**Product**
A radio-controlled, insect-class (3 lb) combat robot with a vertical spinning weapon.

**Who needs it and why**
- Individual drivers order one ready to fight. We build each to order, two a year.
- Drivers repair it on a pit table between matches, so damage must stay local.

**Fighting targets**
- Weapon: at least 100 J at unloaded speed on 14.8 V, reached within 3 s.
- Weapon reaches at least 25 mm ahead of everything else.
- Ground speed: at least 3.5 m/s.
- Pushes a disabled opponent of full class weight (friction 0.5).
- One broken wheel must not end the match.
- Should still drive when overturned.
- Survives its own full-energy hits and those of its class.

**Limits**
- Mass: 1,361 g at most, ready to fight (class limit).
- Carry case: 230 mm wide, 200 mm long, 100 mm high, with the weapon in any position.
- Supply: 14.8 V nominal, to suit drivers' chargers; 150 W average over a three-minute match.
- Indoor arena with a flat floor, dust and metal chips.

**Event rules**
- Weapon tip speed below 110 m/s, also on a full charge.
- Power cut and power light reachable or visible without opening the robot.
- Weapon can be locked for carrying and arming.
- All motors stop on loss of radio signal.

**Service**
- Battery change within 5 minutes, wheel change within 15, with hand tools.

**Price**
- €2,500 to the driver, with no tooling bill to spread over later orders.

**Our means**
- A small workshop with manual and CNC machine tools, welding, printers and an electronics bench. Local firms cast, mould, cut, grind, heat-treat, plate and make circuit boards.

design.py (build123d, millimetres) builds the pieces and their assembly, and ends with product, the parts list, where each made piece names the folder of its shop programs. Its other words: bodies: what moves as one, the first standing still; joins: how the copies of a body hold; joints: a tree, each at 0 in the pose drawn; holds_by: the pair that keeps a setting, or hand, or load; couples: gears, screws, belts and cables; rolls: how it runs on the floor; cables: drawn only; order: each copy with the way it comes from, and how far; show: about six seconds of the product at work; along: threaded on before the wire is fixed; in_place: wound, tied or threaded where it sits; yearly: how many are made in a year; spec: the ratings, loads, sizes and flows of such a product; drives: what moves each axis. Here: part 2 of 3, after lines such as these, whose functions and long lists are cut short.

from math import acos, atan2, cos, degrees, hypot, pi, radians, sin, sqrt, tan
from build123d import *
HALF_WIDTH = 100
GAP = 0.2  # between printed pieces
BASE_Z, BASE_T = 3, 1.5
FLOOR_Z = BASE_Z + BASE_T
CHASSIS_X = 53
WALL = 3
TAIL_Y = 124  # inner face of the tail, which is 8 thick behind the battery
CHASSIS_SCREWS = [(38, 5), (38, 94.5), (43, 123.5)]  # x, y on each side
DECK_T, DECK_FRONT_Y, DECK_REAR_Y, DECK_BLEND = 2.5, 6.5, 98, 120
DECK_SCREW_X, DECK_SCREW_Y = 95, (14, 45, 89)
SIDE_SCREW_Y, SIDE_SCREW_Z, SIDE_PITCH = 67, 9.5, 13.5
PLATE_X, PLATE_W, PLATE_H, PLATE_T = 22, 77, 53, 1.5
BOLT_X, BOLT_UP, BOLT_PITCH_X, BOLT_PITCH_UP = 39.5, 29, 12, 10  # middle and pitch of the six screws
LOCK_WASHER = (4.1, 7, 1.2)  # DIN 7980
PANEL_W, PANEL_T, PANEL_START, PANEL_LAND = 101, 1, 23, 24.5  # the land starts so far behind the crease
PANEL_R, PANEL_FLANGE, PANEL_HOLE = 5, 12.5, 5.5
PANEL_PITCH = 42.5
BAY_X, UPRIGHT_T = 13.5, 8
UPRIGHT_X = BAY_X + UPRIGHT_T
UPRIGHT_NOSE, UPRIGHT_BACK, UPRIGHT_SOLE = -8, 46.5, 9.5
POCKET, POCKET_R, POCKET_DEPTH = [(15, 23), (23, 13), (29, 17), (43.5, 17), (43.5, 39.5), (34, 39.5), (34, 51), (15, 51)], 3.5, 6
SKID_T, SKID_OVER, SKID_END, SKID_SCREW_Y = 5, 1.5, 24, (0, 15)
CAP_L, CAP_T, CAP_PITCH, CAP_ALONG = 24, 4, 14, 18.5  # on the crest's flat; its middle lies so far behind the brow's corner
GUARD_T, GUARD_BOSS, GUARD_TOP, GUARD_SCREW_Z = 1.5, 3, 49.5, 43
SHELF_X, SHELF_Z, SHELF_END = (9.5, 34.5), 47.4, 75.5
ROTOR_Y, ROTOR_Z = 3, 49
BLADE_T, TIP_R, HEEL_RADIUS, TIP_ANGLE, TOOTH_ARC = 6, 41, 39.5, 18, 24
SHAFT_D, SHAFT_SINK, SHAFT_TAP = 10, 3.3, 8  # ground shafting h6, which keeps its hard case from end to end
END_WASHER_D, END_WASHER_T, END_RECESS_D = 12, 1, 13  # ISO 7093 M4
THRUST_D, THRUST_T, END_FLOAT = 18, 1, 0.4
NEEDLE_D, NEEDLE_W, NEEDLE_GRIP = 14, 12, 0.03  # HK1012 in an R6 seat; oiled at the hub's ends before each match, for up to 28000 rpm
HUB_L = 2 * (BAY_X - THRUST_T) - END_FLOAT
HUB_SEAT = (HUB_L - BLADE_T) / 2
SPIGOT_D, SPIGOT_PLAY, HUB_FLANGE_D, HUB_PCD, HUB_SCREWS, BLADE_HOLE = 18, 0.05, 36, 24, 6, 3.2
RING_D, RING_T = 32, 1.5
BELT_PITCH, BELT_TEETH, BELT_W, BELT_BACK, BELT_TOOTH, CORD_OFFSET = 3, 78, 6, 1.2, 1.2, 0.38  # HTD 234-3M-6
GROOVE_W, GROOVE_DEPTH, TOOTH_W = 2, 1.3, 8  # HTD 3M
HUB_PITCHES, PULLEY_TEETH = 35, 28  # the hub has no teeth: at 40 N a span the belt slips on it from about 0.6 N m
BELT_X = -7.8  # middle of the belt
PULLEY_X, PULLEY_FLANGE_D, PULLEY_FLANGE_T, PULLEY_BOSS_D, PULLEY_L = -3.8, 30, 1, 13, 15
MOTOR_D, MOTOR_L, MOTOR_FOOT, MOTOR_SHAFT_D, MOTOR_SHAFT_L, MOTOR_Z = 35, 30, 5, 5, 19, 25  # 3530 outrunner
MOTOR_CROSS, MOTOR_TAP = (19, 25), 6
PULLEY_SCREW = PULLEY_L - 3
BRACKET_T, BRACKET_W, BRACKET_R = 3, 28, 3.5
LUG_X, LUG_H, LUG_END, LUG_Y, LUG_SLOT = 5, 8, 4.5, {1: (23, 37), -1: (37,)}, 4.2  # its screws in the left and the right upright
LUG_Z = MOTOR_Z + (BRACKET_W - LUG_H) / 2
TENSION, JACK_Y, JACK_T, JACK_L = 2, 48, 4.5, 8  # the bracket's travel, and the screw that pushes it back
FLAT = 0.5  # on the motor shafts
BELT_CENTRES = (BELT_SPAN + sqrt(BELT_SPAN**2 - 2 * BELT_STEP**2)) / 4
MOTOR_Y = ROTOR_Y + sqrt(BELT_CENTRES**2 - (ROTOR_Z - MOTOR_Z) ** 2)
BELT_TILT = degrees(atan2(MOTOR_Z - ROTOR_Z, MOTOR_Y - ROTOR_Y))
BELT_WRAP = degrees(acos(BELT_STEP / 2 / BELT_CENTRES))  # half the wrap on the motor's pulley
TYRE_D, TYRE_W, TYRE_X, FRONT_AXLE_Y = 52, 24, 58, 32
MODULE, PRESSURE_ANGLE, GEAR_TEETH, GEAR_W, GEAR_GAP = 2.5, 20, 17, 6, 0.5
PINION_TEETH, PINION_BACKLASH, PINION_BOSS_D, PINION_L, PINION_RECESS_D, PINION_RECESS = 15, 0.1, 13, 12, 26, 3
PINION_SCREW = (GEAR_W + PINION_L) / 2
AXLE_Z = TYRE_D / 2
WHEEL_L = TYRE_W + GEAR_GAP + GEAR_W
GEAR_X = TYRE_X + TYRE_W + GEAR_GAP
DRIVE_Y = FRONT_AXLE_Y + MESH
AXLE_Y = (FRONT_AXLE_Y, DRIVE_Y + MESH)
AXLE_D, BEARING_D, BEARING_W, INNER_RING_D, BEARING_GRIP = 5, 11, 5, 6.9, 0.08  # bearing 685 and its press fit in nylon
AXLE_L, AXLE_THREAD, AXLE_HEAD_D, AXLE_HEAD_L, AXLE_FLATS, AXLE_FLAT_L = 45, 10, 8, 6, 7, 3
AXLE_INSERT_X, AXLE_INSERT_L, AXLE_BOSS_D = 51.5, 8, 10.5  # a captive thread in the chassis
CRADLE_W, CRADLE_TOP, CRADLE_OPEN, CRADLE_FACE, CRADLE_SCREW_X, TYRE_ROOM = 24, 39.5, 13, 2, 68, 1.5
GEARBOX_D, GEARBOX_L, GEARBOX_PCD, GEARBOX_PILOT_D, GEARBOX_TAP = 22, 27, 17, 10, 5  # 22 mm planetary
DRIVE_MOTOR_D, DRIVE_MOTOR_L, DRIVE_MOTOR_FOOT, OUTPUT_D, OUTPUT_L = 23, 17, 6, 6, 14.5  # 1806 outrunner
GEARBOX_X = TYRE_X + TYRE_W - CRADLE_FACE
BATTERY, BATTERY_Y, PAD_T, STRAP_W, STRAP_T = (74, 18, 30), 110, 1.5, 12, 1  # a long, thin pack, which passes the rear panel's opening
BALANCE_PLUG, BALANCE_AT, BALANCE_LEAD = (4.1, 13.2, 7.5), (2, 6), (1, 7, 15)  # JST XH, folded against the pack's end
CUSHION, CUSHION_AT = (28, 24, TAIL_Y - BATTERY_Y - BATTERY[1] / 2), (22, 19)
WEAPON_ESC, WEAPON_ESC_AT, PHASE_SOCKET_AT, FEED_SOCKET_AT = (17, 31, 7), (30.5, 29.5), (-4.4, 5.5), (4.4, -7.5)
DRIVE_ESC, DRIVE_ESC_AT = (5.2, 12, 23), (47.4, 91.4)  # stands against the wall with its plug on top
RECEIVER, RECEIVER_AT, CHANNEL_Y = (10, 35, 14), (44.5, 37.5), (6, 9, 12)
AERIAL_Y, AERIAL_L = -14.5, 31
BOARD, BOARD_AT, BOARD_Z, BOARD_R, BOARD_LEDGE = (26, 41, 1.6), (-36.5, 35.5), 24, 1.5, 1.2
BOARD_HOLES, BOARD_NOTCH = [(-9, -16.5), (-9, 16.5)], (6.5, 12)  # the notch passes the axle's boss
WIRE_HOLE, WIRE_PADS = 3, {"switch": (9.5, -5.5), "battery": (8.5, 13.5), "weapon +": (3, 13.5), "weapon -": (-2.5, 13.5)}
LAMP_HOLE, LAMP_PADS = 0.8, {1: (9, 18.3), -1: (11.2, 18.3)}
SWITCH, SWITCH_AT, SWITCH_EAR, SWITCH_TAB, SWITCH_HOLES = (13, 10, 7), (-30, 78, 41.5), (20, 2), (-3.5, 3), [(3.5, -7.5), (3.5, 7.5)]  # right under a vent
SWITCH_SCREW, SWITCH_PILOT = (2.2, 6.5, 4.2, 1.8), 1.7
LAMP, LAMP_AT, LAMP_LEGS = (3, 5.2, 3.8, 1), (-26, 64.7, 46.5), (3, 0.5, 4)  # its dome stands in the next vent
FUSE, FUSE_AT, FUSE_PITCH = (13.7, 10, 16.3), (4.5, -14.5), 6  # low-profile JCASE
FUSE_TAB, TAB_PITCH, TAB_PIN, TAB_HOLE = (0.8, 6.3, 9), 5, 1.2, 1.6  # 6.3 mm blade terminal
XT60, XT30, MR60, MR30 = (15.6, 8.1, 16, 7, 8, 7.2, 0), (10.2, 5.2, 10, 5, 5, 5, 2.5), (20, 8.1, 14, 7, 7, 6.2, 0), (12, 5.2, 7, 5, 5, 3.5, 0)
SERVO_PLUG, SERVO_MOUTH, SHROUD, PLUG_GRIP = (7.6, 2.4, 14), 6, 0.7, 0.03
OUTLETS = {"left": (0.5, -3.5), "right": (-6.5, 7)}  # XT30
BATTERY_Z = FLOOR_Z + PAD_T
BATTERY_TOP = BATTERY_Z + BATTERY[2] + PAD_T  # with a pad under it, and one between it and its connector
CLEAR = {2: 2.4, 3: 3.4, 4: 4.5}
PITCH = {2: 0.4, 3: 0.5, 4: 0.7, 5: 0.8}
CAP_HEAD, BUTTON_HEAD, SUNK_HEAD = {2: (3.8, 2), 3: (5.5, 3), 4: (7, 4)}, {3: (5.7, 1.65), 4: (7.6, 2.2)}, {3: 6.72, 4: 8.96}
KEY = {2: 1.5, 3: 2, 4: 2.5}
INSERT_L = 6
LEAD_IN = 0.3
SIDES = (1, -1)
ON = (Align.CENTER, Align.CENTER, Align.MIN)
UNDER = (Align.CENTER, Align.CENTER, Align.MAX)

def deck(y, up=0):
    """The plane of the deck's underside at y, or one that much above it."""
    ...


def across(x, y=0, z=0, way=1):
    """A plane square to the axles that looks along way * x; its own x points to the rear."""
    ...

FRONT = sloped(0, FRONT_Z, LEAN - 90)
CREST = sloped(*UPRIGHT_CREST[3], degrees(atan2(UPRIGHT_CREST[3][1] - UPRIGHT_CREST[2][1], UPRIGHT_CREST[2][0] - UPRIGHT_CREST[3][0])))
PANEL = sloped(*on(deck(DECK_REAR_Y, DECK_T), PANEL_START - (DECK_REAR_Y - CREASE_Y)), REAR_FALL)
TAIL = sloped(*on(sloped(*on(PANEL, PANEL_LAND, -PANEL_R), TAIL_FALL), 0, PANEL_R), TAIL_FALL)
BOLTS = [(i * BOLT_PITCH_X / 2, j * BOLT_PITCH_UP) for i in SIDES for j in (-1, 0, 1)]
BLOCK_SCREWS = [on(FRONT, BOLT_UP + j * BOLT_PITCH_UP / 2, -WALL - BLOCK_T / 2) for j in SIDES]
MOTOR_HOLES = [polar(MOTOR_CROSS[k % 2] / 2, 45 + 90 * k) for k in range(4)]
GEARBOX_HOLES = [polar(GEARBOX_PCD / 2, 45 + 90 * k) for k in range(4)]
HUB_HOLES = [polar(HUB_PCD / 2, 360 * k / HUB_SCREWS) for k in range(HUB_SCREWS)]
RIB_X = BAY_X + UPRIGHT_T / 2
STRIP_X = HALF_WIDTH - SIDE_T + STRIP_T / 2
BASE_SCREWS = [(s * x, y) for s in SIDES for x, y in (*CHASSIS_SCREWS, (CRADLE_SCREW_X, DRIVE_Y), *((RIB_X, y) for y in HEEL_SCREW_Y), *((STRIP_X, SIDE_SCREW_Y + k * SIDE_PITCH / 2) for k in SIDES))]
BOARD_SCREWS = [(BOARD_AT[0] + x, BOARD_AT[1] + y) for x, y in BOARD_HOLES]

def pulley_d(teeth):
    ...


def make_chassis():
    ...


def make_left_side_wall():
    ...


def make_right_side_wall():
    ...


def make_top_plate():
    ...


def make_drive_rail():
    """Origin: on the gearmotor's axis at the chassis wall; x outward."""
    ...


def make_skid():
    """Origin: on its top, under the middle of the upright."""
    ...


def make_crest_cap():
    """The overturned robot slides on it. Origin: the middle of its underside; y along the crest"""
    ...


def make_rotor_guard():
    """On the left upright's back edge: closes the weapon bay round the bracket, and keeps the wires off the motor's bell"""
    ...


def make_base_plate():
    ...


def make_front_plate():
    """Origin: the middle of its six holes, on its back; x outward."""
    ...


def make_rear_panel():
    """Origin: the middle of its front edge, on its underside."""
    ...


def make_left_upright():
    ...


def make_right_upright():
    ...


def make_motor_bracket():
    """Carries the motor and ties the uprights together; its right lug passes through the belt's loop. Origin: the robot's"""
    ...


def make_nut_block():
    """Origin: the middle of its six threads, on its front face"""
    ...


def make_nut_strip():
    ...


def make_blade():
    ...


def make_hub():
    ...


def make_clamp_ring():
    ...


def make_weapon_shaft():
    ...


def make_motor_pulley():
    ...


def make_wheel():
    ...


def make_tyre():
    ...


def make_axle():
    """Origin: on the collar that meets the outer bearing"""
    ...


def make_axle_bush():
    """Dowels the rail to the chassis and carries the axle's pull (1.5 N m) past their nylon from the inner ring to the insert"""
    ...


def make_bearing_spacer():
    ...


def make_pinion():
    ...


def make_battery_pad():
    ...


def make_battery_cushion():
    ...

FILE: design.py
def make_power_board():
    with BuildPart() as board:
        with BuildSketch() as outline:
            Rectangle(*BOARD[:2])
            with Locations((-BOARD[0] / 2, FRONT_AXLE_Y - BOARD_AT[1])):
                Rectangle(*BOARD_NOTCH, align=(Align.MIN, Align.CENTER), mode=Mode.SUBTRACT)
            fillet(outline.vertices(), BOARD_R)
            for d, spots in ((3.2, BOARD_HOLES), (WIRE_HOLE, WIRE_PADS.values()), (LAMP_HOLE, LAMP_PADS.values()),
                             (XT30[6] + GAP, [(x + s * XT30[5] / 2, y) for x, y in OUTLETS.values() for s in SIDES]),
                             (TAB_HOLE, [(FUSE_AT[0] + i * FUSE_PITCH / 2, FUSE_AT[1] + j * TAB_PITCH / 2) for i in SIDES for j in SIDES])):
                with Locations(*spots):
                    Circle(d / 2, mode=Mode.SUBTRACT)
        extrude(amount=BOARD[2])
    return board.part


# ---- Bought units
def make_motor_stator():
    with BuildPart() as stator:
        Cone(MOTOR_D / 2 - 2, MOTOR_D / 2, MOTOR_FOOT, align=ON)
        Cylinder(MOTOR_D / 2 - 3, MOTOR_L - 7, align=ON)
        with BuildSketch(Plane.XY.offset(MOTOR_FOOT + 2)):
            with PolarLocations(MOTOR_D / 2 - 4, 12):
                Rectangle(9, 1.5)
        extrude(amount=MOTOR_L, mode=Mode.SUBTRACT)
        Hole(MOTOR_SHAFT_D / 2 + 0.03)
        with Locations(*MOTOR_HOLES):
            Hole(1.5, MOTOR_TAP)
    return stator.part


def make_motor_bell():
    with BuildPart() as bell:
        with Locations((0, 0, MOTOR_FOOT + 0.5)):
            Cylinder(MOTOR_D / 2, MOTOR_L - MOTOR_FOOT - 0.5, align=ON)
        chamfer(bell.edges().group_by(Axis.Z)[-1], 2)
        Hole(MOTOR_D / 2 - 2.7, MOTOR_L - 4)
        with PolarLocations(MOTOR_D / 4 + 1, 6):
            Hole(3)
        with Locations((0, 0, MOTOR_L)):
            Cylinder(MOTOR_SHAFT_D / 2, MOTOR_L + MOTOR_SHAFT_L, align=UNDER)
        with Locations((0, 0, MOTOR_L - 6.9)):
            Cylinder(MOTOR_SHAFT_D, 4, align=ON)
        with Locations((0, 0, -1.1)):  # retaining ring
            Cylinder(MOTOR_SHAFT_D / 2 + 1.5, 1, align=ON)
        with Locations((0, MOTOR_SHAFT_D - FLAT, -MOTOR_SHAFT_L)):
            Box(MOTOR_SHAFT_D, MOTOR_SHAFT_D, 10, align=ON, mode=Mode.SUBTRACT)
    return bell.part


def make_gearmotor():
    with BuildPart() as case:
        Cylinder(GEARBOX_D / 2, GEARBOX_L + DRIVE_MOTOR_FOOT, align=UNDER)
        Cylinder(GEARBOX_PILOT_D / 2, 1.5, align=ON)
        with Locations((0, 0, -GEARBOX_L - DRIVE_MOTOR_FOOT)):
            Cylinder(DRIVE_MOTOR_D / 2, DRIVE_MOTOR_L - DRIVE_MOTOR_FOOT, align=UNDER)
        chamfer(case.edges().group_by(Axis.Z)[0], 1)
        with BuildSketch(*[Plane.XY.offset(-GEARBOX_L - z) for z in (0, DRIVE_MOTOR_FOOT)]):
            Circle(GEARBOX_D / 2)
            Circle(GEARBOX_D / 2 - 1, mode=Mode.SUBTRACT)
        extrude(amount=-0.5, mode=Mode.SUBTRACT)
        with Locations((0, 0, -GEARBOX_L - DRIVE_MOTOR_L)):
            with PolarLocations(6, 5):
                Hole(2, 2)
        Hole(OUTPUT_D / 2 + 0.03, 10)
        with Locations(*GEARBOX_HOLES):
            Hole(1, GEARBOX_TAP)
    return case.part


def make_gearmotor_shaft():
    with BuildPart() as shaft:
        with Locations((0, 0, OUTPUT_L)):
            Cylinder(OUTPUT_D / 2, OUTPUT_L + 9.9, align=UNDER)
        chamfer(shaft.edges().group_by(Axis.Z)[-1], LEAD_IN)
        with Locations((OUTPUT_D - FLAT, 0, OUTPUT_L)):
            Box(OUTPUT_D, OUTPUT_D, 10, align=UNDER, mode=Mode.SUBTRACT)
    return shaft.part


def belt_teeth():
    """Each tooth's root and the way that its back faces, going round from the hub."""
    big, small = pulley_d(HUB_PITCHES) / 2, pulley_d(PULLEY_TEETH) / 2
    span = BELT_CENTRES * sin(radians(BELT_WRAP)) / BELT_PITCH
    on_hub, on_pulley = HUB_PITCHES * (1 - BELT_WRAP / 180), PULLEY_TEETH * BELT_WRAP / 180
    first = -(BELT_TILT + BELT_WRAP) * HUB_PITCHES / 360 % 1
    for k in (first + n for n in range(BELT_TEETH)):
        if k < on_hub:
            yield Rot(0, 0, BELT_WRAP + 360 * k / HUB_PITCHES) * Pos(big, 0)
        elif k < on_hub + span:
            yield Rot(0, 0, -BELT_WRAP) * Pos(big, (k - on_hub) * BELT_PITCH)
        elif k < on_hub + span + on_pulley:
            yield Pos(BELT_CENTRES, 0) * Rot(0, 0, 360 * (k - on_hub - span) / PULLEY_TEETH - BELT_WRAP) * Pos(small, 0)
        else:
            yield Rot(0, 0, BELT_WRAP) * Pos(big, (k - BELT_TEETH) * BELT_PITCH)


def make_belt():
    """Origin: on the rotor's axis, with the motor along x."""
    with BuildPart() as belt:
        with BuildSketch():
            for out, mode in ((BELT_BACK, Mode.ADD), (0, Mode.SUBTRACT)):
                with BuildLine():
                    first = CenterArc((0, 0), pulley_d(HUB_PITCHES) / 2 + out, BELT_WRAP, 360 - 2 * BELT_WRAP)
                    second = CenterArc((BELT_CENTRES, 0), pulley_d(PULLEY_TEETH) / 2 + out, -BELT_WRAP, 2 * BELT_WRAP)
                    Line(first @ 1, second @ 0)
                    Line(second @ 1, first @ 0)
                make_face(mode=mode)
            with Locations(*[tooth * Pos(GROOVE_W / 2 - 0.1 - BELT_TOOTH, 0) for tooth in belt_teeth()]):
                Circle(GROOVE_W / 2 - 0.1)
        extrude(amount=BELT_W / 2, both=True)
    return belt.part


def make_ring(bore, outside, width):
    """Washers and bearings; balls, needles, shields and the lock washer's split are left out"""
    with BuildPart() as ring:
        Cylinder(outside / 2, width, align=ON)
        Hole(bore / 2)
    return ring.part


def make_battery():
    with BuildPart() as battery:
        Box(*BATTERY, align=ON)
        fillet(battery.edges().filter_by(Axis.X), 2)
        with Locations((BATTERY[0] / 2, *BALANCE_AT)):
            Box(*BALANCE_PLUG, align=(Align.MIN, Align.CENTER, Align.MIN))
            Box(*BALANCE_LEAD[:2], BALANCE_PLUG[2] + BALANCE_LEAD[2], align=(Align.MIN, Align.CENTER, Align.MIN))
    return battery.part


def make_strap():
    """Round the battery with its connector on top, the pads and the base; origin on the base's underside."""
    high = BATTERY_TOP - BASE_Z
    half = [(BATTERY[1] / 2, 0), (BATTERY[1] / 2, high), (XT60[0] / 2, high + 1), (XT60[0] / 2, high + XT60[1])]
    with BuildPart() as strap:
        with BuildSketch(Plane.YZ):
            inside = Polygon(*half, *[(-y, z) for y, z in half[::-1]], align=None)
            offset(amount=STRAP_T)
            add(inside, mode=Mode.SUBTRACT)
        extrude(amount=STRAP_W / 2, both=True)
    return strap.part


def keyed(plug, inset=0):
    """A plug's outline: two corners are cut off, so that it goes in one way only. On XT60 and XT30, minus lies at the cut corners and plus at the flat side."""
    with BuildSketch() as outline:
        Rectangle(plug[0] - 2 * inset, plug[1] - 2 * inset)
        chamfer(outline.vertices().group_by(Axis.X)[0], plug[1] / 4 - 0.6 * inset)
    return outline.sketch


def make_socket(plug):
    _, _, high, mouth, _, pitch, pin = plug
    with BuildPart() as socket:
        extrude(keyed(plug), high)
        extrude(Pos(0, 0, high) * keyed(plug, SHROUD), -mouth, mode=Mode.SUBTRACT)
        if pin:
            with GridLocations(pitch, 0, 2, 1):
                Cylinder(pin / 2, BOARD[2] + 1, align=UNDER)
    return socket.part


def make_plug(plug):
    """Origin: on the mouth of its socket."""
    with BuildPart() as body:
        extrude(keyed(plug), plug[4])
        extrude(keyed(plug, SHROUD - PLUG_GRIP / 2), -plug[3])
    return body.part


def make_controller(size, *sockets):
    """sockets: each plug's sizes and its place on top; all lie lengthwise."""
    fitted = [Pos(x, y, size[2]) * Rot(0, 0, 90) * make_socket(plug) for plug, (x, y) in sockets]
    with BuildPart() as controller:
        Box(*size, align=ON)
        chamfer(controller.edges().filter_by(Axis.Y).group_by(Axis.Z)[0], 0.5)
        add(fitted)
    return controller.part


def make_receiver():
    with BuildPart() as receiver:
        Box(*RECEIVER, align=ON)
        fillet(receiver.edges().filter_by(Axis.Z), 1)
        with Locations(*[(0, y, RECEIVER[2] - SERVO_MOUTH) for y in CHANNEL_Y]):
            Box(*SERVO_PLUG, align=ON, mode=Mode.SUBTRACT)
        with Locations((0, AERIAL_Y, RECEIVER[2])):  # a quarter-wave wire, upright under the plastic deck
            Cylinder(0.5, AERIAL_L, align=ON)
    return receiver.part


def make_servo_plug():
    with BuildPart() as plug:
        Box(SERVO_PLUG[0] + PLUG_GRIP, SERVO_PLUG[1] + PLUG_GRIP, SERVO_PLUG[2], align=ON)
    return plug.part


def make_switch():
    with BuildPart() as switch:
        Box(*SWITCH, align=ON)
        Box(SWITCH[0], *SWITCH_EAR, align=ON)
        with Locations((SWITCH_TAB[0], 0)):  # a sleeved solder cup at each end
            Box(SWITCH_TAB[1] + 1, SWITCH[1] + 2 * SWITCH_TAB[1], SWITCH_TAB[1] + SWITCH_EAR[1], align=ON)
        with Locations((0, 0, SWITCH[2])):
            CounterBoreHole(1.5, 3, 2, SWITCH[2] - 1)
        with Locations(*SWITCH_HOLES):
            Hole(CLEAR[2] / 2)
    return switch.part


def make_lamp():
    d, high, flange_d, flange_t = LAMP
    with BuildPart() as lamp:
        Cylinder(d / 2, high, align=ON)
        fillet(lamp.edges().group_by(Axis.Z)[-1], d / 2 - 0.1)
        Cylinder(flange_d / 2, flange_t, align=ON)
        Box(*LAMP_LEGS, align=UNDER)
    return lamp.part


def make_fuse():
    """Its sprung contacts push onto two tabs."""
    with BuildPart() as fuse:
        Box(*FUSE, align=ON)
        with GridLocations(FUSE_PITCH, 0, 2, 1):
            Box(FUSE_TAB[0] - PLUG_GRIP, FUSE_TAB[1] - PLUG_GRIP, FUSE_TAB[2] + 1, align=ON, mode=Mode.SUBTRACT)
    return fuse.part


def make_fuse_tab():
    with BuildPart() as tab:
        Box(*FUSE_TAB, align=ON)
        with GridLocations(0, TAB_PITCH, 1, 2):
            Box(FUSE_TAB[0], TAB_PIN, BOARD[2] + 1, align=UNDER)
    return tab.part


# ---- Standard fasteners
def make_cap_screw(d, length):
    head_d, head_h = CAP_HEAD[d]
    with BuildPart() as screw:
        Cylinder(head_d / 2, head_h, align=ON)
        Cylinder(d / 2, length, align=UNDER)
        ends = screw.edges().group_by(Axis.Z)
        chamfer(ends[0] + ends[-1], d / 10)
        with BuildSketch(Plane.XY.offset(head_h)):
            RegularPolygon(0.38 * d, 6, major_radius=False)
        extrude(amount=-0.55 * head_h, mode=Mode.SUBTRACT)
    return screw.part


def make_button_screw(d, length):
    head_d, head_h = BUTTON_HEAD[d]
    with BuildPart() as screw:
        with BuildSketch(Plane.XZ):
            with BuildLine():
                Polyline((0.4 * d, head_h), (0, head_h), (0, -length), (0.4 * d, -length), (d / 2, 0.1 * d - length), (d / 2, 0), (head_d / 2, 0), (head_d / 2, 0.15 * head_h))
                RadiusArc((head_d / 2, 0.15 * head_h), (0.4 * d, head_h), -d)
            make_face()
        revolve()
        with BuildSketch(Plane.XY.offset(head_h)):
            RegularPolygon(KEY[d] / 2, 6, major_radius=False)
        extrude(amount=-0.6 * head_h, mode=Mode.SUBTRACT)
    return screw.part


def make_sunk_screw(d, length):
    with BuildPart() as screw:
        Cone(d / 2, SUNK_HEAD[d] / 2, (SUNK_HEAD[d] - d) / 2, align=UNDER)
        Cylinder(d / 2, length, align=UNDER)
        chamfer(screw.edges().group_by(Axis.Z)[0], d / 10)
        with BuildSketch():
            RegularPolygon(KEY[d] / 2, 6, major_radius=False)
        extrude(amount=-0.44 * d, mode=Mode.SUBTRACT)
    return screw.part


def make_set_screw(length):
    with BuildPart() as screw:
        Cylinder(1.5, length, align=UNDER)
        chamfer(screw.edges().group_by(Axis.Z)[0], 0.35)
        with BuildSketch():
            RegularPolygon(0.75, 6, major_radius=False)
        extrude(amount=-1.5, mode=Mode.SUBTRACT)
    return screw.part


def make_tapping_screw(d, length, head_d, head_h):
    with BuildPart() as screw:
        Cylinder(head_d / 2, head_h, align=ON)
        fillet(screw.edges().group_by(Axis.Z)[-1], head_h / 2)
        Cylinder(d / 2, length, align=UNDER)
        chamfer(screw.edges().group_by(Axis.Z)[0], d / 4)
        with Locations((0, 0, head_h)):
            with PolarLocations(0, 2, angular_range=180):
                Box(d, d / 4, head_h / 2, align=UNDER, mode=Mode.SUBTRACT)
    return screw.part


def make_insert(d, length=INSERT_L):
    """Without its knurl"""
    with BuildPart() as insert:
        Cylinder((d + 1) / 2, length, align=UNDER)
        Hole(d / 2)
    return insert.part


# ---- Places
def below(x, y, z):
    return Pos(x, y, z) * Rot(180, 0, 0)


def outward(side, x, y, z):
    return across(side * x, y, z, side).location


def on_board(x, y, up=0):
    return Pos(BOARD_AT[0] + x, BOARD_AT[1] + y, BOARD_Z + BOARD[2] + up)


def esc_plug(at, size, plug, offset=(0, 0)):
    return Pos(at[0] + offset[0], at[1] + offset[1], FLOOR_Z + size[2] + plug[2]) * Rot(0, 0, 90)


WHEELS = [outward(s, TYRE_X, y, AXLE_Z) for s in SIDES for y in AXLE_Y]
GEARMOTORS = [outward(s, GEARBOX_X, DRIVE_Y, AXLE_Z) for s in SIDES]
PINIONS = [outward(s, GEAR_X, DRIVE_Y, AXLE_Z) for s in SIDES]
ROTOR = outward(1, -HUB_L / 2, ROTOR_Y, ROTOR_Z)
MOTOR = outward(1, 0, MOTOR_Y, MOTOR_Z)
MESHED = next(t.position - (BELT_CENTRES, 0) for t in belt_teeth() if t.position.X > BELT_CENTRES + 5)
PULLEY_TURN = (BELT_TILT + degrees(atan2(MESHED.Y, MESHED.X))) % (360 / PULLEY_TEETH)  # brings a groove under a tooth of the belt
PULLEY = outward(-1, -PULLEY_X, MOTOR_Y, MOTOR_Z) * Rot(0, 0, -PULLEY_TURN)
DECK_SCREWS = [deck(y).location * Pos(s * DECK_SCREW_X, 0) for s in SIDES for y in DECK_SCREW_Y]
PANEL_SCREWS = [TAIL.location * Pos(k * PANEL_PITCH, PANEL_HOLE) for k in (-1, 0, 1)]
DRIVE_PLUGS = {s: esc_plug((s * DRIVE_ESC_AT[0], DRIVE_ESC_AT[1]), DRIVE_ESC, MR30) for s in SIDES}
PHASE_PLUG, FEED_PLUG = esc_plug(WEAPON_ESC_AT, WEAPON_ESC, MR60, PHASE_SOCKET_AT), esc_plug(WEAPON_ESC_AT, WEAPON_ESC, XT60, FEED_SOCKET_AT)
BATTERY_PLUG = outward(1, XT60[2] / 2, BATTERY_Y, BATTERY_TOP + XT60[1] / 2) * Rot(0, 0, 180)  # its plus lies toward the divider
SERVO_PLUGS = [Pos(RECEIVER_AT[0], RECEIVER_AT[1] + y, FLOOR_Z + RECEIVER[2] - SERVO_MOUTH) for y in CHANNEL_Y]

# ---- Wiring
AWG16, AWG18, AWG20, AWG22, SERVO_LEAD = 2.5, 2, 1.6, 1.3, 1.2  # silicone wire over its insulation
POLES = ((1, "red"), (-1, "black"))
PHASES = ((-1, "white"), (0, "yellow"), (1, "white"))
LOW, MID, HIGH = 41.6, 44.1, 46.3  # the three layers in troughs and duct
CUP = SWITCH_AT[2] + SWITCH_EAR[1] + SWITCH_TAB[1] / 2


def lead(d, colour, *bends):
    """A wire through these corners, each rounded to 3.3 diameters."""
    points = [Vector(p) for p in bends]
    ways = [(b - a).normalized() for a, b in zip(points, points[1:])]
    through = [(points[0], ways[0])]
    for p, before, after in zip(points[1:], ways, ways[1:]):
        back = 3.3 * d * tan(radians(before.get_angle(after)) / 2)
        through += [(p - before * back, before), (p + after * back, after)]
    through.append((points[-1], ways[-1]))
    through = [t for t, last in zip(through, [None, *through]) if not last or (t[0] - last[0]).length > 0.5]
    return {"d": d, "finish": f"{colour} rubber", "through": [["frame", list(p), list(way)] for p, way in through]}


def pin(place, plug, k):
    """Where a wire leaves a plug's grip, k pitches from its middle."""
    return (place * Pos(k * plug[5], 0, plug[4])).position


def rise(p, level):
    return [p, (p.X, p.Y, level)]


def outlet(name, pole, level):
    """From a plug on the power board up to a level."""
    return rise(pin(on_board(*OUTLETS[name], XT30[2]), XT30, pole / 2), level)


def pad(spot, level):
    """From a solder hole of the power board up to a level."""
    return rise(on_board(*spot).position, level)


def channel(k, level):
    return rise((SERVO_PLUGS[k] * Pos(0, 0, SERVO_PLUG[2])).position, level)


def switch_cup(end):
    return SWITCH_AT[0] + SWITCH_TAB[0], SWITCH_AT[1] + end * (SWITCH[1] / 2 + SWITCH_TAB[1]), CUP


def drive_pad(side, y):
    """From the top layer down to a solder pad on a drive controller's inner face."""
    face = DRIVE_ESC_AT[0] - DRIVE_ESC[0] / 2
    return [(side * (face - 1), y, HIGH), (side * (face - 1), y, FLOOR_Z + DRIVE_ESC[2] - 2), (side * face, y, FLOOR_Z + DRIVE_ESC[2] - 8)]


def pack_lead(pole):
    """From the pack's end in a loop, and back along its top."""
    x, y, plug, loop = BATTERY[0] / 2, BATTERY_Y - 5.8 - 1.3 * pole, pin(BATTERY_PLUG, XT60, pole / 2), 3.3 * AWG16
    return [(x, y, plug.Z - 2 * loop), (x + loop, y, plug.Z - 2 * loop), (x + loop, y, plug.Z), (x - 3, y, plug.Z), plug + (4, 0, 0), plug]


def socket_lead(x, pole):
    """From the divider's notch to the battery's socket."""
    end = (BATTERY_PLUG * Pos(pole * XT60[5] / 2, 0, -XT60[2])).position
    return [(x, end.Y, MID), end - (5, 0, 0), end]


def weapon_feed(pole):
    x, y, left, end = -42.8 + 1.4 * pole, 93.9 - 1.4 * pole, 42.3 - 1.4 * pole, pin(FEED_PLUG, XT60, pole / 2)
    return [*pad(WIRE_PADS["weapon +" if pole > 0 else "weapon -"], LOW), (x, 65, LOW), (x, y, LOW), (left, y, LOW), (left, 60, LOW), (left - 2.5, 45, LOW),
            (left - 2.5, end.Y + 12, MID), *rise(end, MID)[::-1]]


def weapon_phase(k, level=SHELF_Z + AWG18 / 2 + GAP):
    x, y = MOTOR_FOOT / 2, MOTOR_Y + 2.3 * k
    end = pin(PHASE_PLUG, MR60, -k)
    lane = end.X + 2.4 * (k + 1)
    return [(x, y, MOTOR_Z + sqrt((MOTOR_D / 2 - 1) ** 2 - (y - MOTOR_Y) ** 2)), (x, y, level), (lane, y, level), (lane, end.Y + 9, level), *rise(end, level)[::-1]]


def drive_phase(side, k):
    root = Vector(side * (CHASSIS_X - WALL - 1.5), DRIVE_Y - 1.5 * k, AXLE_Z + sqrt((GEARBOX_D / 2) ** 2 - (1.5 * k) ** 2))
    level = 45.3 + 1.4 * k
    return [*rise(root, level), *rise(pin(DRIVE_PLUGS[side], MR30, k), level)[::-1]]


def copies(name, *numbers):
    return [f"{name}-{n}" for n in numbers]


def every(name, count):
    return copies(name, *range(1, count + 1))


def put(names, way, travel):
    return {"put": [names] if isinstance(names, str) else names, "from": list(way), "travel": travel}


def female(d, start, end):
    return {"male": False, "d": d, "pitch": PITCH[d], "from": list(start), "to": list(end)}


def hinge(name, body, x, y, z, way=1):
    return {"name": name, "type": "hinge", "on": "frame", "moves": body, "at": [x, y, z], "axis": [way, 0, 0]}


UP, DOWN, AFT, LEFT, RIGHT = (0, 0, 1), (0, 0, -1), (0, 1, 0), (1, 0, 0), (-1, 0, 0)
HANDS = (("left", 1), ("right", -1))
CORNERS = [(f"{hand} {end} wheel", s, y) for hand, s in HANDS for end, y in zip(("front", "rear"), AXLE_Y)]
GREY, BLACK, BLUE, GOLD = "#6d7174 plastic", "#1d1e21 plastic", "#2f6fc4 plastic", "#c59d58 anodised"
WEAPON_MOTOR = "brushless outrunner motor 3530, 1700 rpm/V, 14.8 V, 40 A"
GEARMOTOR = "brushless planetary gearmotor 22 mm, 19:1, 1806 motor 2300 rpm/V, 14.8 V, 5 A rated, 10 A peak"
SCREW_SWITCH = "screw power switch 60 A, with solder cups"

if __name__ == "__main__":
    rail, skid, crest_cap, plate, block, strip = make_drive_rail(), make_skid(), make_crest_cap(), make_front_plate(), make_nut_block(), make_nut_strip()
    wheel, tyre, axle, bush, spacer, pinion = make_wheel(), make_tyre(), make_axle(), make_axle_bush(), make_bearing_spacer(), make_pinion()
    gearmotor, gearmotor_shaft, drive_esc = make_gearmotor(), make_gearmotor_shaft(), make_controller(DRIVE_ESC, (MR30, (0, 0)))
    inner_ring, outer_ring = make_ring(AXLE_D, INNER_RING_D, BEARING_W), make_ring(INNER_RING_D + 0.4, BEARING_D, BEARING_W)
    needle_cup, thrust_washer = make_ring(SHAFT_D + 0.03, NEEDLE_D, NEEDLE_W), make_ring(SHAFT_D + GAP, THRUST_D, THRUST_T)
    end_washer, lock_washer = make_ring(4.3, END_WASHER_D, END_WASHER_T), make_ring(*LOCK_WASHER)
    battery_pad, cushion, fuse_tab = make_battery_pad(), make_battery_cushion(), make_fuse_tab()
    xt60_plug, xt30_socket, xt30_plug, mr30_plug, servo_plug = make_plug(XT60), make_socket(XT30), make_plug(XT30), make_plug(MR30), make_servo_plug()
    cap_4x12, cap_4x6, cap_2x6, button_3x16 = make_cap_screw(4, 12), make_cap_screw(4, 6), make_cap_screw(2, 6), make_button_screw(3, 16)
    button_4x8, button_4x10, button_3x8, button_3x6 = make_button_screw(4, 8), make_button_screw(4, 10), make_button_screw(3, 8), make_button_screw(3, 6)
    sunk_4x16, sunk_3x8, set_screw, tapping_screw = make_sunk_screw(4, 16), make_sunk_screw(3, 8), make_set_screw(4), make_tapping_screw(*SWITCH_SCREW)

    insert_3, insert_4, insert_5 = make_insert(3), make_insert(4), make_insert(AXLE_D, AXLE_INSERT_L)
    bolts = [FRONT.location * Pos(s * BOLT_X + x, BOLT_UP + y, PLATE_T) for s in SIDES for x, y in BOLTS]
    seats = [place * Pos(0, 0, z) for place in WHEELS for z in (0, WHEEL_L - BEARING_W)]
    shaft_ends = [outward(s, UPRIGHT_X - SHAFT_SINK, ROTOR_Y, ROTOR_Z) for s in SIDES]
    assembly = Compound(children=[
        Pos(0, 0, BASE_Z) * make_base_plate(),  # Base plate-1
        Location() * make_chassis(),  # Chassis-1
        Location() * make_left_side_wall(),  # Left side wall-1
        Location() * make_right_side_wall(),  # Right side wall-1
        Location() * make_top_plate(),  # Top plate-1
        PANEL.location * make_rear_panel(),  # Rear panel-1
        *[FRONT.location * Pos(s * BOLT_X, BOLT_UP, PLATE_T * (s < 0)) * Rot(0, 180 * (s < 0), 0) * plate for s in SIDES],  # Front plate
        *[FRONT.location * Pos(s * BOLT_X, BOLT_UP, -WALL) * Rot(0, 0, 180 * (s < 0)) * block for s in SIDES],  # Nut block
        *[Pos(s * STRIP_X, SIDE_SCREW_Y, FLOOR_Z) * strip for s in SIDES],  # Nut strip
        outward(1, BAY_X, 0, 0) * make_left_upright(),  # Left upright-1
        outward(-1, BAY_X, 0, 0) * make_right_upright(),  # Right upright-1
        *[Pos(s * RIB_X, 0, UPRIGHT_SOLE) * skid for s in SIDES],  # Skid
        *[CREST.location * Pos(s * RIB_X, CAP_ALONG) * crest_cap for s in SIDES],  # Crest cap
        Pos(0, UPRIGHT_BACK, 0) * Rot(90, 0, 0) * make_rotor_guard(),  # Rotor guard-1
        outward(1, 0, ROTOR_Y, ROTOR_Z) * make_weapon_shaft(),  # Weapon shaft-1
        *[outward(s, BAY_X - THRUST_T, ROTOR_Y, ROTOR_Z) * thrust_washer for s in SIDES],  # Thrust washer
        *[place * end_washer for place in shaft_ends],  # End washer
        *[place * Pos(0, 0, END_WASHER_T) * button_4x8 for place in shaft_ends],  # Shaft screw
        ROTOR * make_hub(),  # Hub-1
        ROTOR * Pos(0, 0, HUB_SEAT) * make_blade(),  # Blade-1
        ROTOR * Pos(0, 0, HUB_SEAT + BLADE_T) * make_clamp_ring(),  # Clamp ring-1
        *[ROTOR * Pos(x, y, HUB_SEAT + BLADE_T + RING_T) * button_3x16 for x, y in HUB_HOLES],  # Blade screw
        *[ROTOR * Pos(0, 0, z) * needle_cup for z in (LEAD_IN, HUB_L - NEEDLE_W - LEAD_IN)],  # Needle bearing
        outward(1, BELT_X, ROTOR_Y, ROTOR_Z) * Rot(0, 0, BELT_TILT) * make_belt(),  # Belt-1
        Location() * make_motor_bracket(),  # Motor bracket-1
        *[outward(s, UPRIGHT_X - POCKET_DEPTH, y, LUG_Z) * button_4x10 for s in SIDES for y in LUG_Y[s]],  # Bracket screw
        Pos(-RIB_X, UPRIGHT_BACK + JACK_L, LUG_Z) * Rot(-90, 0, 0) * make_set_screw(JACK_L),  # Jack screw-1
        MOTOR * make_motor_stator(),  # Weapon motor stator-1
        MOTOR * Rot(0, 0, PULLEY_TURN) * make_motor_bell(),  # Weapon motor bell-1
        *[MOTOR * below(x, y, -BRACKET_T) * sunk_3x8 for x, y in MOTOR_HOLES],  # Motor screw
        PULLEY * make_motor_pulley(),  # Motor pulley-1
        PULLEY * Pos(0, FLAT - MOTOR_SHAFT_D / 2 - 4, PULLEY_SCREW) * Rot(90, 0, 0) * set_screw,  # Set screw-1
        *[Pos(s * CHASSIS_X, DRIVE_Y, AXLE_Z) * Rot(0, 0, 180 * (s < 0)) * rail for s in SIDES],  # Drive rail
        *[place * gearmotor for place in GEARMOTORS],  # Gearmotor
        *[place * gearmotor_shaft for place in GEARMOTORS],  # Gearmotor shaft
        *[place * Pos(x, y, CRADLE_FACE) * cap_2x6 for place in GEARMOTORS for x, y in GEARBOX_HOLES],  # Gearbox screw
        *[place * pinion for place in PINIONS],  # Pinion
        *[place * Pos(OUTPUT_D / 2 - FLAT + 4, 0, PINION_SCREW) * Rot(0, 90, 0) * set_screw for place in PINIONS],  # Set screw
        *[place * wheel for place in WHEELS],  # Wheel
        *[place * tyre for place in WHEELS],  # Tyre
        *[place * outer_ring for place in seats],  # Bearing outer ring
        *[place * inner_ring for place in seats],  # Bearing inner ring
        *[place * Pos(0, 0, BEARING_W) * spacer for place in WHEELS],  # Bearing spacer
        *[place * Pos(0, 0, WHEEL_L) * axle for place in WHEELS],  # Axle
        *[place * below(0, 0, 0) * bush for place in WHEELS],  # Axle bush
        *[outward(s, AXLE_INSERT_X, y, AXLE_Z) * insert_5 for s in SIDES for y in AXLE_Y],  # M5 insert
        Pos(*BOARD_AT, BOARD_Z) * make_power_board(),  # Power board-1
        *[on_board(x, y) * button_3x6 for x, y in BOARD_HOLES],  # Board screw
        *[on_board(FUSE_AT[0] + s * FUSE_PITCH / 2, FUSE_AT[1]) * fuse_tab for s in SIDES],  # Fuse tab
        on_board(*FUSE_AT) * make_fuse(),  # Fuse-1
        Pos(SWITCH_AT) * make_switch(),  # Power switch-1
        Pos(SWITCH_AT) * Pos(0, 0, SWITCH[2] - 2) * make_cap_screw(3, 3),  # Power switch screw-1
        *[Pos(SWITCH_AT) * Pos(x, y, SWITCH_EAR[1]) * tapping_screw for x, y in SWITCH_HOLES],  # Switch fixing screw
        Pos(LAMP_AT) * make_lamp(),  # Power lamp-1
        BATTERY_PLUG * Pos(0, 0, -XT60[2]) * make_socket(XT60),  # Battery socket-1
        BATTERY_PLUG * xt60_plug,  # Battery plug-1
        *[on_board(x, y) * xt30_socket for x, y in OUTLETS.values()],  # Power socket
        *[on_board(x, y, XT30[2]) * xt30_plug for x, y in OUTLETS.values()],  # Power plug
        Pos(*WEAPON_ESC_AT, FLOOR_Z) * make_controller(WEAPON_ESC, (MR60, PHASE_SOCKET_AT), (XT60, FEED_SOCKET_AT)),  # Weapon controller-1
        FEED_PLUG * xt60_plug,  # Weapon feed plug-1
        PHASE_PLUG * make_plug(MR60),  # Weapon motor plug-1
        *[Pos(s * DRIVE_ESC_AT[0], DRIVE_ESC_AT[1], FLOOR_Z) * drive_esc for s in SIDES],  # Drive controller
        *[place * mr30_plug for place in DRIVE_PLUGS.values()],  # Motor plug
        Pos(*RECEIVER_AT, FLOOR_Z) * make_receiver(),  # Receiver-1
        *[place * servo_plug for place in SERVO_PLUGS],  # Servo plug
        *[Pos(0, BATTERY_Y, z) * battery_pad for z in (FLOOR_Z, BATTERY_TOP - PAD_T)],  # Battery pad
        *[Pos(s * CUSHION_AT[0], TAIL_Y, CUSHION_AT[1]) * Rot(90, 0, 0) * cushion for s in SIDES],  # Battery cushion
        Pos(0, BATTERY_Y, BATTERY_Z) * make_battery(),  # Battery-1
        Pos(0, BATTERY_Y, BASE_Z) * make_strap(),  # Battery strap-1
        *[place * lock_washer for place in bolts],  # Lock washer
        *[place * Pos(0, 0, LOCK_WASHER[2]) * cap_4x12 for place in bolts],  # Front screw
        *[place * Pos(0, 0, PANEL_T) * cap_4x6 for place in PANEL_SCREWS],  # Rear screw
        *[place * Pos(0, 0, DECK_T) * button_4x8 for place in DECK_SCREWS],  # Top screw
        *[outward(s, HALF_WIDTH, SIDE_SCREW_Y + k * SIDE_PITCH, SIDE_SCREW_Z) * button_4x10 for s in SIDES for k in (-1, 0, 1)],  # Side screw
        *[outward(-s, -BAY_X, y, z) * sunk_4x16 for s in SIDES for y, z in BLOCK_SCREWS],  # Upright screw
        *[below(x, y, BASE_Z) * button_3x8 for x, y in BASE_SCREWS],  # Base screw
        *[below(s * RIB_X, y, UPRIGHT_SOLE - SKID_T + 2) * button_3x8 for s in SIDES for y in SKID_SCREW_Y],  # Skid screw
        *[CREST.location * Pos(s * RIB_X, CAP_ALONG + k * CAP_PITCH / 2, CAP_T - 2) * button_3x8 for s in SIDES for k in SIDES],  # Crest screw
        Pos(RIB_X, UPRIGHT_BACK + GUARD_BOSS, GUARD_SCREW_Z) * Rot(-90, 0, 0) * button_3x8,  # Guard screw-1
        *[place * insert_4 for place in DECK_SCREWS + PANEL_SCREWS],  # M4 insert
        *[below(s * x, y, FLOOR_Z) * insert_3 for s in SIDES for x, y in (*CHASSIS_SCREWS, (CRADLE_SCREW_X, DRIVE_Y))],  # M3 insert
        *[Pos(x, y, BOARD_Z) * insert_3 for x, y in BOARD_SCREWS],  # M3 insert
    ])

product = {
    "name": "Combat robot",
    "yearly": 2,
    "pieces": {
        "Base plate": {"folder": "base_plate", "material": "aluminium 7075-T6", "finish": "aluminium"},
        "Chassis": {"folder": "chassis", "material": "PA12", "finish": GREY},
        "Left side wall": {"folder": "left_side_wall", "material": "PA12", "finish": GREY},
        "Right side wall": {"folder": "right_side_wall", "material": "PA12", "finish": GREY},
        "Top plate": {"folder": "top_plate", "material": "PA12", "finish": BLACK},
        "Rear panel": {"folder": "rear_panel", "material": "titanium grade 2", "finish": GOLD},
        "Front plate": {"folder": "front_plate", "material": "titanium grade 2", "finish": GOLD},
        "Nut block": {"folder": "nut_block", "material": "aluminium 6061-T6", "finish": "aluminium"},
        "Nut strip": {"folder": "nut_strip", "material": "aluminium 6061-T6", "finish": "aluminium"},
        "Left upright": {"folder": "left_upright", "material": "aluminium 7075-T6", "finish": "#6d7174 anodised"},
        "Right upright": {"folder": "right_upright", "material": "aluminium 7075-T6", "finish": "#6d7174 anodised"},
        "Skid": {"folder": "skid", "material": "PA12", "finish": BLUE},
        "Crest cap": {"folder": "crest_cap", "material": "PA12", "finish": BLUE},
        "Rotor guard": {"folder": "rotor_guard", "material": "PA12", "finish": BLACK},
        "Weapon shaft": {"folder": "weapon_shaft", "material": "hardened shaft steel", "finish": "steel"},
        "Hub": {"folder": "hub", "material": "aluminium 7075-T6", "finish": "black anodised"},
        "Blade": {"folder": "blade", "material": "wear steel 450 HB", "finish": "#38393c steel"},
        "Clamp ring": {"folder": "clamp_ring", "material": "aluminium 7075-T6", "finish": "black anodised"},
        "Motor bracket": {"folder": "motor_bracket", "material": "aluminium 7075-T6", "finish": "aluminium"},
        "Motor pulley": {"folder": "motor_pulley", "material": "aluminium 7075-T6", "finish": "aluminium"},
        "Drive rail": {"folder": "drive_rail", "material": "PA12", "finish": BLUE},
        "Pinion": {"folder": "pinion", "material": "aluminium 7075-T6", "finish": "aluminium"},
        "Wheel": {"folder": "wheel", "material": "PA12", "finish": BLACK},
        "Tyre": {"folder": "tyre", "material": "rubber NR", "finish": "#9a9c9c rubber"},
        "Bearing spacer": {"folder": "bearing_spacer", "material": "aluminium 7075-T6", "finish": "aluminium"},
        "Axle bush": {"folder": "axle_bush", "material": "aluminium 7075-T6", "finish": "aluminium"},
        "Axle": {"folder": "axle", "material": "alloy steel 42CrMo4", "finish": "blackened steel",
                 "threads": [{"male": True, "d": AXLE_D, "pitch": PITCH[AXLE_D], "from": [0, 0, AXLE_THREAD - AXLE_L], "to": [0, 0, -AXLE_L]}]},
        "Power board": {"folder": "power_board", "material": "FR4", "finish": "green plastic"},
        "Battery pad": {"folder": "battery_pad", "material": "foam", "finish": "black rubber"},
        "Battery cushion": {"folder": "battery_cushion", "material": "foam", "finish": "black rubber"},
        "Weapon motor stator": {"bought": WEAPON_MOTOR, "material": "aluminium", "finish": "copper", "grams": 42,
                                "threads": [female(3, (x, y, 0), (x, y, MOTOR_TAP)) for x, y in MOTOR_HOLES]},
        "Weapon motor bell": {"bought": WEAPON_MOTOR, "material": "steel", "finish": "blackened steel", "grams": 32},
        "Gearmotor": {"bought": GEARMOTOR, "material": "steel", "finish": "blackened steel", "grams": 45,
                      "threads": [female(2, (x, y, 0), (x, y, -GEARBOX_TAP)) for x, y in GEARBOX_HOLES]},
        "Gearmotor shaft": {"bought": GEARMOTOR, "material": "steel", "finish": "steel", "grams": 5},
        "Belt": {"bought": "timing belt HTD 234-3M-6", "material": "rubber CR", "finish": "black rubber", "grams": 3.5},
        "Needle bearing": {"bought": "drawn cup needle bearing HK1012", "material": "steel", "finish": "steel", "grams": 4.8},
        "Thrust washer": {"bought": "oil-filled sintered bronze thrust washer 10x18x1", "material": "sintered bronze", "finish": "bronze", "grams": 1.2},
        "Bearing outer ring": {"bought": "BEARING 685"},
        "Bearing inner ring": {"bought": "BEARING 685"},
        "Battery": {"bought": "lithium polymer battery pack 4S 14.8 V 650 mAh 95C, 74 x 18 x 30, with balance lead", "material": "plastic", "finish": "#8d949c plastic", "grams": 78},
        "Battery strap": {"bought": "hook-and-loop strap 12 x 150", "material": "fabric", "finish": "red plastic", "grams": 1.5},
        "Weapon controller": {"bought": "brushless speed controller 40 A, 2-6S, with 5 V 1 A regulator, XT60 and MR60 sockets", "material": "plastic", "finish": "#b02820 plastic", "grams": 20},
        "Drive controller": {"bought": "reversing brushless speed controller 20 A, 2-4S, with MR30 socket", "material": "plastic", "finish": BLACK, "grams": 8},
        "Receiver": {"bought": "radio receiver 2.4 GHz, 5 V, with failsafe", "material": "plastic", "finish": BLACK, "grams": 7},
        "Fuse": {"bought": "slow-blow cartridge fuse 60 A, 58 V, low-profile JCASE", "material": "PA6", "finish": "yellow plastic", "grams": 3.2},
        "Fuse tab": {"bought": "board tab 6.3 x 0.8, tinned copper", "material": "copper", "finish": "tin", "grams": 0.45},
        "Power lamp": {"bought": "LED 3", "finish": "green plastic"},
        "Power switch": {"bought": SCREW_SWITCH, "material": "plastic", "finish": BLACK, "grams": 3,
                         "threads": [female(3, (0, 0, SWITCH[2] - 2), (0, 0, 1))]},
        "Power switch screw": {"bought": SCREW_SWITCH, "material": "steel", "finish": "steel", "grams": 0.5,
                               "threads": [{"male": True, "d": 3, "pitch": PITCH[3], "from": [0, 0, 0], "to": [0, 0, -3]}]},
        "Battery socket": {"bought": "XT60 socket 30 A, 60 A peak", "material": "PA6", "finish": "yellow plastic", "grams": 3.3},
        "Battery plug": {"bought": "XT60 plug 30 A, 60 A peak", "material": "PA6", "finish": "yellow plastic", "grams": 3.3},
        "Weapon feed plug": {"bought": "XT60 plug 30 A, 60 A peak", "material": "PA6", "finish": "yellow plastic", "grams": 3.3},
        "Weapon motor plug": {"bought": "MR60 three-pole plug 30 A, 60 A peak", "material": "PA6", "finish": "yellow plastic", "grams": 4},
        "Power socket": {"bought": "XT30 socket 15 A, 30 A peak", "material": "PA6", "finish": "yellow plastic", "grams": 0.9},
        "Power plug": {"bought": "XT30 plug 15 A, 30 A peak", "material": "PA6", "finish": "yellow plastic", "grams": 0.9},
        "Motor plug": {"bought": "MR30 three-pole plug 15 A, 30 A peak", "material": "PA6", "finish": "yellow plastic", "grams": 1.2},
        "Servo plug": {"bought": "three-pole servo plug", "material": "PA6", "finish": BLACK, "grams": 0.3},
        **{name: {"bought": size, "finish": "blackened steel"} for name, size in {
            "Front screw": "ISO4762 M4x12", "Rear screw": "ISO4762 M4x6", "Blade screw": "ISO7380 M3x16", "Gearbox screw": "ISO4762 M2x6",
            "Top screw": "ISO7380 M4x8", "Shaft screw": "ISO7380 M4x8", "Side screw": "ISO7380 M4x10", "Base screw": "ISO7380 M3x8",
            "Skid screw": "ISO7380 M3x8", "Crest screw": "ISO7380 M3x8", "Guard screw": "ISO7380 M3x8", "Board screw": "ISO7380 M3x6", "Bracket screw": "ISO7380 M4x10",
            "Upright screw": "ISO10642 M4x16", "Motor screw": "ISO10642 M3x8", "Set screw": "ISO4026 M3x4", "Jack screw": "ISO4026 M3x8", "Switch fixing screw": "TAPPING 2.2x6.5"}.items()},
        "End washer": {"bought": "wide washer ISO 7093 M4", "material": "steel", "finish": "steel", "grams": 0.8},
        "Lock washer": {"bought": "high-collar lock washer DIN 7980 M4", "material": "steel", "finish": "blackened steel", "grams": 0.2},
        "M5 insert": {"bought": "INSERT M5x8"},
        "M4 insert": {"bought": "INSERT M4x6"},
        "M3 insert": {"bought": "INSERT M3x6"},
    },
    "bodies": {
        "frame": ["Base plate-1"],
        "rotor": ["Hub-1", "Blade-1", "Clamp ring-1", *every("Blade screw", HUB_SCREWS), *every("Needle bearing", 2)],
        "switch screw": ["Power switch screw-1"],
        "weapon motor": ["Weapon motor bell-1", "Motor pulley-1", "Set screw-1"],
        **{f"{hand} pinion": [f"Gearmotor shaft-{k}", f"Pinion-{k}", f"Set screw-{k + 1}"] for k, (hand, _) in enumerate(HANDS, 1)},
        **{name: [f"Wheel-{k}", f"Tyre-{k}", *copies("Bearing outer ring", 2 * k - 1, 2 * k)] for k, (name, *_) in enumerate(CORNERS, 1)},
    },
    "joins": [
        *[[n, "Hub-1", "press"] for n in every("Needle bearing", 2)],
        *[[f"Bearing outer ring-{k}", f"Wheel-{(k + 1) // 2}", "press"] for k in range(1, 9)],
        *[[f"Tyre-{k}", f"Wheel-{k}", "glue"] for k in range(1, 5)],
        # The brass inserts are knurled and melted in with an iron, not pressed cold
        *[[n, "Left side wall-1", "press"] for n in copies("M4 insert", 1, 2, 3)],
        *[[n, "Right side wall-1", "press"] for n in copies("M4 insert", 4, 5, 6)],
        *[[n, "Chassis-1", "press"] for n in every("M5 insert", 4) + copies("M4 insert", 7, 8, 9) + copies("M3 insert", 1, 2, 3, 5, 6, 7, 9, 10)],
        ["M3 insert-4", "Drive rail-1", "press"], ["M3 insert-8", "Drive rail-2", "press"],
        *[[n, "Power board-1", "solder"] for n in every("Fuse tab", 2) + every("Power socket", 2)],
        *[["Fuse-1", n, "press"] for n in every("Fuse tab", 2)],
        *[[f"Power plug-{k}", f"Power socket-{k}", "press"] for k in (1, 2)],
        ["Battery plug-1", "Battery socket-1", "press"],
        *[[n, "Weapon controller-1", "press"] for n in ("Weapon feed plug-1", "Weapon motor plug-1")],
        *[[f"Motor plug-{k}", f"Drive controller-{k}", "press"] for k in (1, 2)],
        *[[n, "Receiver-1", "press"] for n in every("Servo plug", 3)],
        ["Power lamp-1", "Chassis-1", "glue"],
        # Double-sided foam tape, which peels off
        *[[n, "Base plate-1", "glue"] for n in ("Weapon controller-1", "Receiver-1", "Battery pad-1")],
        *[[n, "Chassis-1", "glue"] for n in every("Drive controller", 2) + every("Battery cushion", 2)],
        ["Battery pad-2", "Battery-1", "glue"],
        *[["Battery strap-1", n, "tie"] for n in ("Battery-1", "Battery socket-1", "Base plate-1")],
    ],
    "joints": [
        hinge("rotor", "rotor", 0, ROTOR_Y, ROTOR_Z, -1),
        hinge("weapon motor", "weapon motor", 0, MOTOR_Y, MOTOR_Z, -1),
        *[hinge(f"{hand} pinion", f"{hand} pinion", s * GEAR_X, DRIVE_Y, AXLE_Z) for hand, s in HANDS],
        *[hinge(name, name, s * (TYRE_X + TYRE_W / 2), y, AXLE_Z) for name, s, y in CORNERS],
        {"name": "power switch", "type": "screw", "on": "frame", "moves": "switch screw", "at": [*SWITCH_AT[:2], SWITCH_AT[2] + SWITCH[2]], "axis": list(UP),
         "pitch": PITCH[3], "range": [0, 720], "holds_by": ["Power switch screw-1", "Power switch-1"]},  # tight is on; its head stands in a vent
    ],
    "couples": [
        {"follows": "rotor", "drive": "weapon motor", "between": ["Hub-1", "Motor pulley-1"], "belt": "Belt-1"},
        *[{"follows": f"{hand} pinion", "drive": f"{hand} rear wheel", "ratio": -GEAR_TEETH / PINION_TEETH, "between": [f"Pinion-{k}", f"Wheel-{2 * k}"]} for k, (hand, _) in enumerate(HANDS, 1)],
        *[{"follows": f"{hand} front wheel", "drive": f"{hand} pinion", "ratio": -PINION_TEETH / GEAR_TEETH, "between": [f"Wheel-{2 * k - 1}", f"Pinion-{k}"]} for k, (hand, _) in enumerate(HANDS, 1)],
    ],
    "drives": [
        {"joint": "weapon motor", "by": ["Weapon motor stator-1", "Weapon motor bell-1"], "rated": 0.16, "peak": 0.21, "speed": 150000},
        *[{"joint": f"{hand} rear wheel", "by": [f"Gearmotor-{k}", f"Gearmotor shaft-{k}"], "rated": 0.31, "peak": 0.65, "speed": 9480} for k, (hand, _) in enumerate(HANDS, 1)],
    ],
    "rolls": {"along": [0, -1, 0], "wheels": [[name, f"Tyre-{k}"] for k, (name, *_) in enumerate(CORNERS, 1)]},
    # Battery rail: 4S pack, 14.8 V, 10 A on average and 60 A in bursts -> XT60 on its lead -> 60 A screw switch, the stop, which cuts everything
    #   -> power board: 60 A fuse, then the lamp and the three controllers. The wire is 16 AWG silicone.
    #   The pack sags to 12 V in a burst, so the controllers' low-voltage cut-offs are switched on but set below that. It has no protection board:
    #   the fuse opens on a short, a match takes 7.5 of its 9.6 Wh, and it is charged outside the robot by its balance lead.
    #   Weapon motor, 28.5 A rated and 40 A peak: 40 A controller, fed by 16 AWG and XT60; three 18 AWG phases to its MR60.
    #   Each gearmotor, 5 A rated and 10 A peak: 20 A controller, fed by XT30 and 20 AWG; three 22 AWG phases to its MR30.
    # Radio rail: 5 V, 0.1 A from the weapon controller's regulator, through its servo lead to the receiver.
    # The controllers sense back-EMF and brake electrically: there is no encoder, brake or sensor, and no wire crosses a joint.
    #   Only the two leads of its own connector lie over the battery.
    "cables": [
        *[lead(AWG16, colour, *pack_lead(p)) for p, colour in POLES],
        lead(AWG16, "red", switch_cup(1), (-33.5, 89, CUP), (-33.7, 93, MID), *socket_lead(-36, 1)),
        lead(AWG16, "black", *pad(WIRE_PADS["battery"], LOW), (-38.3, 65, LOW), (-38.3, 72, LOW), (-38.3, 84, MID), *socket_lead(-40.5, -1)),
        lead(AWG16, "red", switch_cup(-1), (-33.5, 66, CUP), (-33.5, 60, MID), *pad(WIRE_PADS["switch"], MID)[::-1]),
        *[lead(0.8, colour, *pad(LAMP_PADS[p], 43), Vector(LAMP_AT) + (-1.1 * p, 0, -3.5)) for p, colour in POLES],
        *[lead(AWG16, colour, *weapon_feed(p)) for p, colour in POLES],
        *[lead(AWG20, colour, *outlet("left", p, HIGH), (-38.5 + 0.9 * p, 58, HIGH), (-38.5 + 0.9 * p, 95.1 - 1.1 * p, HIGH), *drive_pad(1, 95.1 - 1.1 * p)) for p, colour in POLES],
        *[lead(AWG20, colour, *outlet("right", p, HIGH), (-43.2 + 1.6 * p, 60, HIGH), (-43.2 + 1.6 * p, 87.5 + 1.5 * p, HIGH), *drive_pad(-1, 95.1 + 1.1 * p)) for p, colour in POLES],
        *[lead(AWG18, colour, *weapon_phase(k)) for k, colour in PHASES],
        *[lead(AWG22, colour, *drive_phase(s, k)) for s in SIDES for k, colour in PHASES],
        lead(SERVO_LEAD, "white", *channel(0, 33), (35.5, 41, 33), (35.5, 41, FLOOR_Z + WEAPON_ESC[2])),
        lead(SERVO_LEAD, "white", *channel(1, HIGH), (37.2, 62, HIGH), (37.2, 76, LOW), (37.2, 85, LOW), (37.2, 92, 38.5), (-38, 92, 38.5), (-38, 88, 20), (-44.8, 88, 20)),
        lead(SERVO_LEAD, "white", *channel(2, HIGH), (38.7, 63, HIGH), (38.7, 76, LOW), (38.7, 88, LOW), (38.7, 88, 20), (44.8, 88, 20)),
    ],
    # Fixing screws take medium threadlocker, but for the three of the rear panel.
    # Battery: take off the rear panel, open the strap, lift the XT60 out on its leads and pull it apart; the pack then lifts straight out.
    # Wheel: take off the side wall and unscrew the axle; the wheel drops out.
    # Belt: with the weapon out, slacken the bracket and take off the right upright and the motor pulley; the belt is never prised over a flange.
    # With the top plate off, fuse, switch, board and controllers lift out; so does the weapon with its motor, as one unit, once the front plates and four base screws are out.
    "order": [
        put("Base plate-1", UP, 10),
        {"group": "chassis", "steps": [
            put("Chassis-1", UP, 10), put(copies("M3 insert", 1, 2, 3, 5, 6, 7), DOWN, 10), put(copies("M3 insert", 9, 10), UP, 30), put(copies("M4 insert", 7, 8, 9), TAIL.z_dir, 10),
            put(copies("M5 insert", 1, 2), LEFT, 12), put(copies("M5 insert", 3, 4), RIGHT, 12)]},
        put("@chassis", UP, 10),
        put(copies("Base screw", 1, 2, 3, 9, 10, 11), DOWN, 12),
        *[step for k, (hand, s) in enumerate(HANDS, 1) for step in (
            {"group": f"{hand} drive", "steps": [
                put(f"Drive rail-{k}", UP, 10), put(f"M3 insert-{4 * k}", DOWN, 10), put([f"Gearmotor-{k}", f"Gearmotor shaft-{k}"], (-s, 0, 0), 45),
                put(copies("Gearbox screw", *range(4 * k - 3, 4 * k + 1)), (s, 0, 0), 15)]},
            put(f"@{hand} drive", (s, 0, 0), 65), put(copies("Axle bush", 2 * k - 1, 2 * k), (s, 0, 0), 10), put(f"Base screw-{8 * k - 4}", DOWN, 12))],

        *[step for k, (name, s, _) in enumerate(CORNERS, 1) for step in (
            {"group": name, "steps": [
                put(f"Wheel-{k}", UP, 10), put(f"Tyre-{k}", (-s, 0, 0), 30), put([f"Bearing outer ring-{2 * k - 1}", f"Bearing inner ring-{2 * k - 1}"], (-s, 0, 0), 10),
                put(f"Bearing spacer-{k}", (s, 0, 0), 30), put([f"Bearing outer ring-{2 * k}", f"Bearing inner ring-{2 * k}"], (s, 0, 0), 10)]},
            put(f"@{name}", DOWN, 60), put(f"Axle-{k}", (s, 0, 0), 50))],
        *[step for k, (hand, s) in enumerate(HANDS, 1) for step in (
            put(f"Pinion-{k}", (s, 0, 0), 20), put(f"Set screw-{k + 1}", AFT, 5), put(f"Nut strip-{k}", (s, 0, 0), 10), put(copies("Base screw", 8 * k - 1, 8 * k), DOWN, 12),
            {"group": f"{hand} wall", "steps": [
                put(f"{hand.title()} side wall-1", UP, 10), put(copies("M4 insert", 3 * k - 2, 3 * k - 1), deck(0).z_dir, 10), put(f"M4 insert-{3 * k}", PANEL.z_dir, 10)]},
            put(f"@{hand} wall", (s, 0, 0), 15), put(copies("Side screw", 3 * k - 2, 3 * k - 1, 3 * k), (s, 0, 0), 15))],
        put(every("Drive controller", 2), UP, 50),
        {"put": ["Receiver-1"], "path": [[-15, 0, 0], [0, 0, 50]]},
        put("Weapon controller-1", UP, 50),
        {"group": "rotor", "steps": [
            put("Hub-1", UP, 10), put("Needle bearing-1", RIGHT, 15), put("Needle bearing-2", LEFT, 15), put("Blade-1", LEFT, 20),
            put("Clamp ring-1", LEFT, 15), put(every("Blade screw", HUB_SCREWS), LEFT, 20)]},
        *[{"group": f"{hand} upright", "steps": [
            put(f"{hand.title()} upright-1", UP, 10), put(f"Nut block-{k}", (s, 0, 0), 10), put(copies("Upright screw", 2 * k - 1, 2 * k), (-s, 0, 0), 20),
            put(f"Skid-{k}", DOWN, 10), put(copies("Skid screw", 2 * k - 1, 2 * k), DOWN, 12),
            put(f"Crest cap-{k}", CREST.z_dir, 10), put(copies("Crest screw", 2 * k - 1, 2 * k), CREST.z_dir, 12)]} for k, (hand, s) in enumerate(HANDS, 1)],
        {"group": "weapon motor", "steps": [
            put("Motor bracket-1", UP, 10), put(["Weapon motor stator-1", "Weapon motor bell-1"], LEFT, 25), put(every("Motor screw", 4), RIGHT, 22)]},
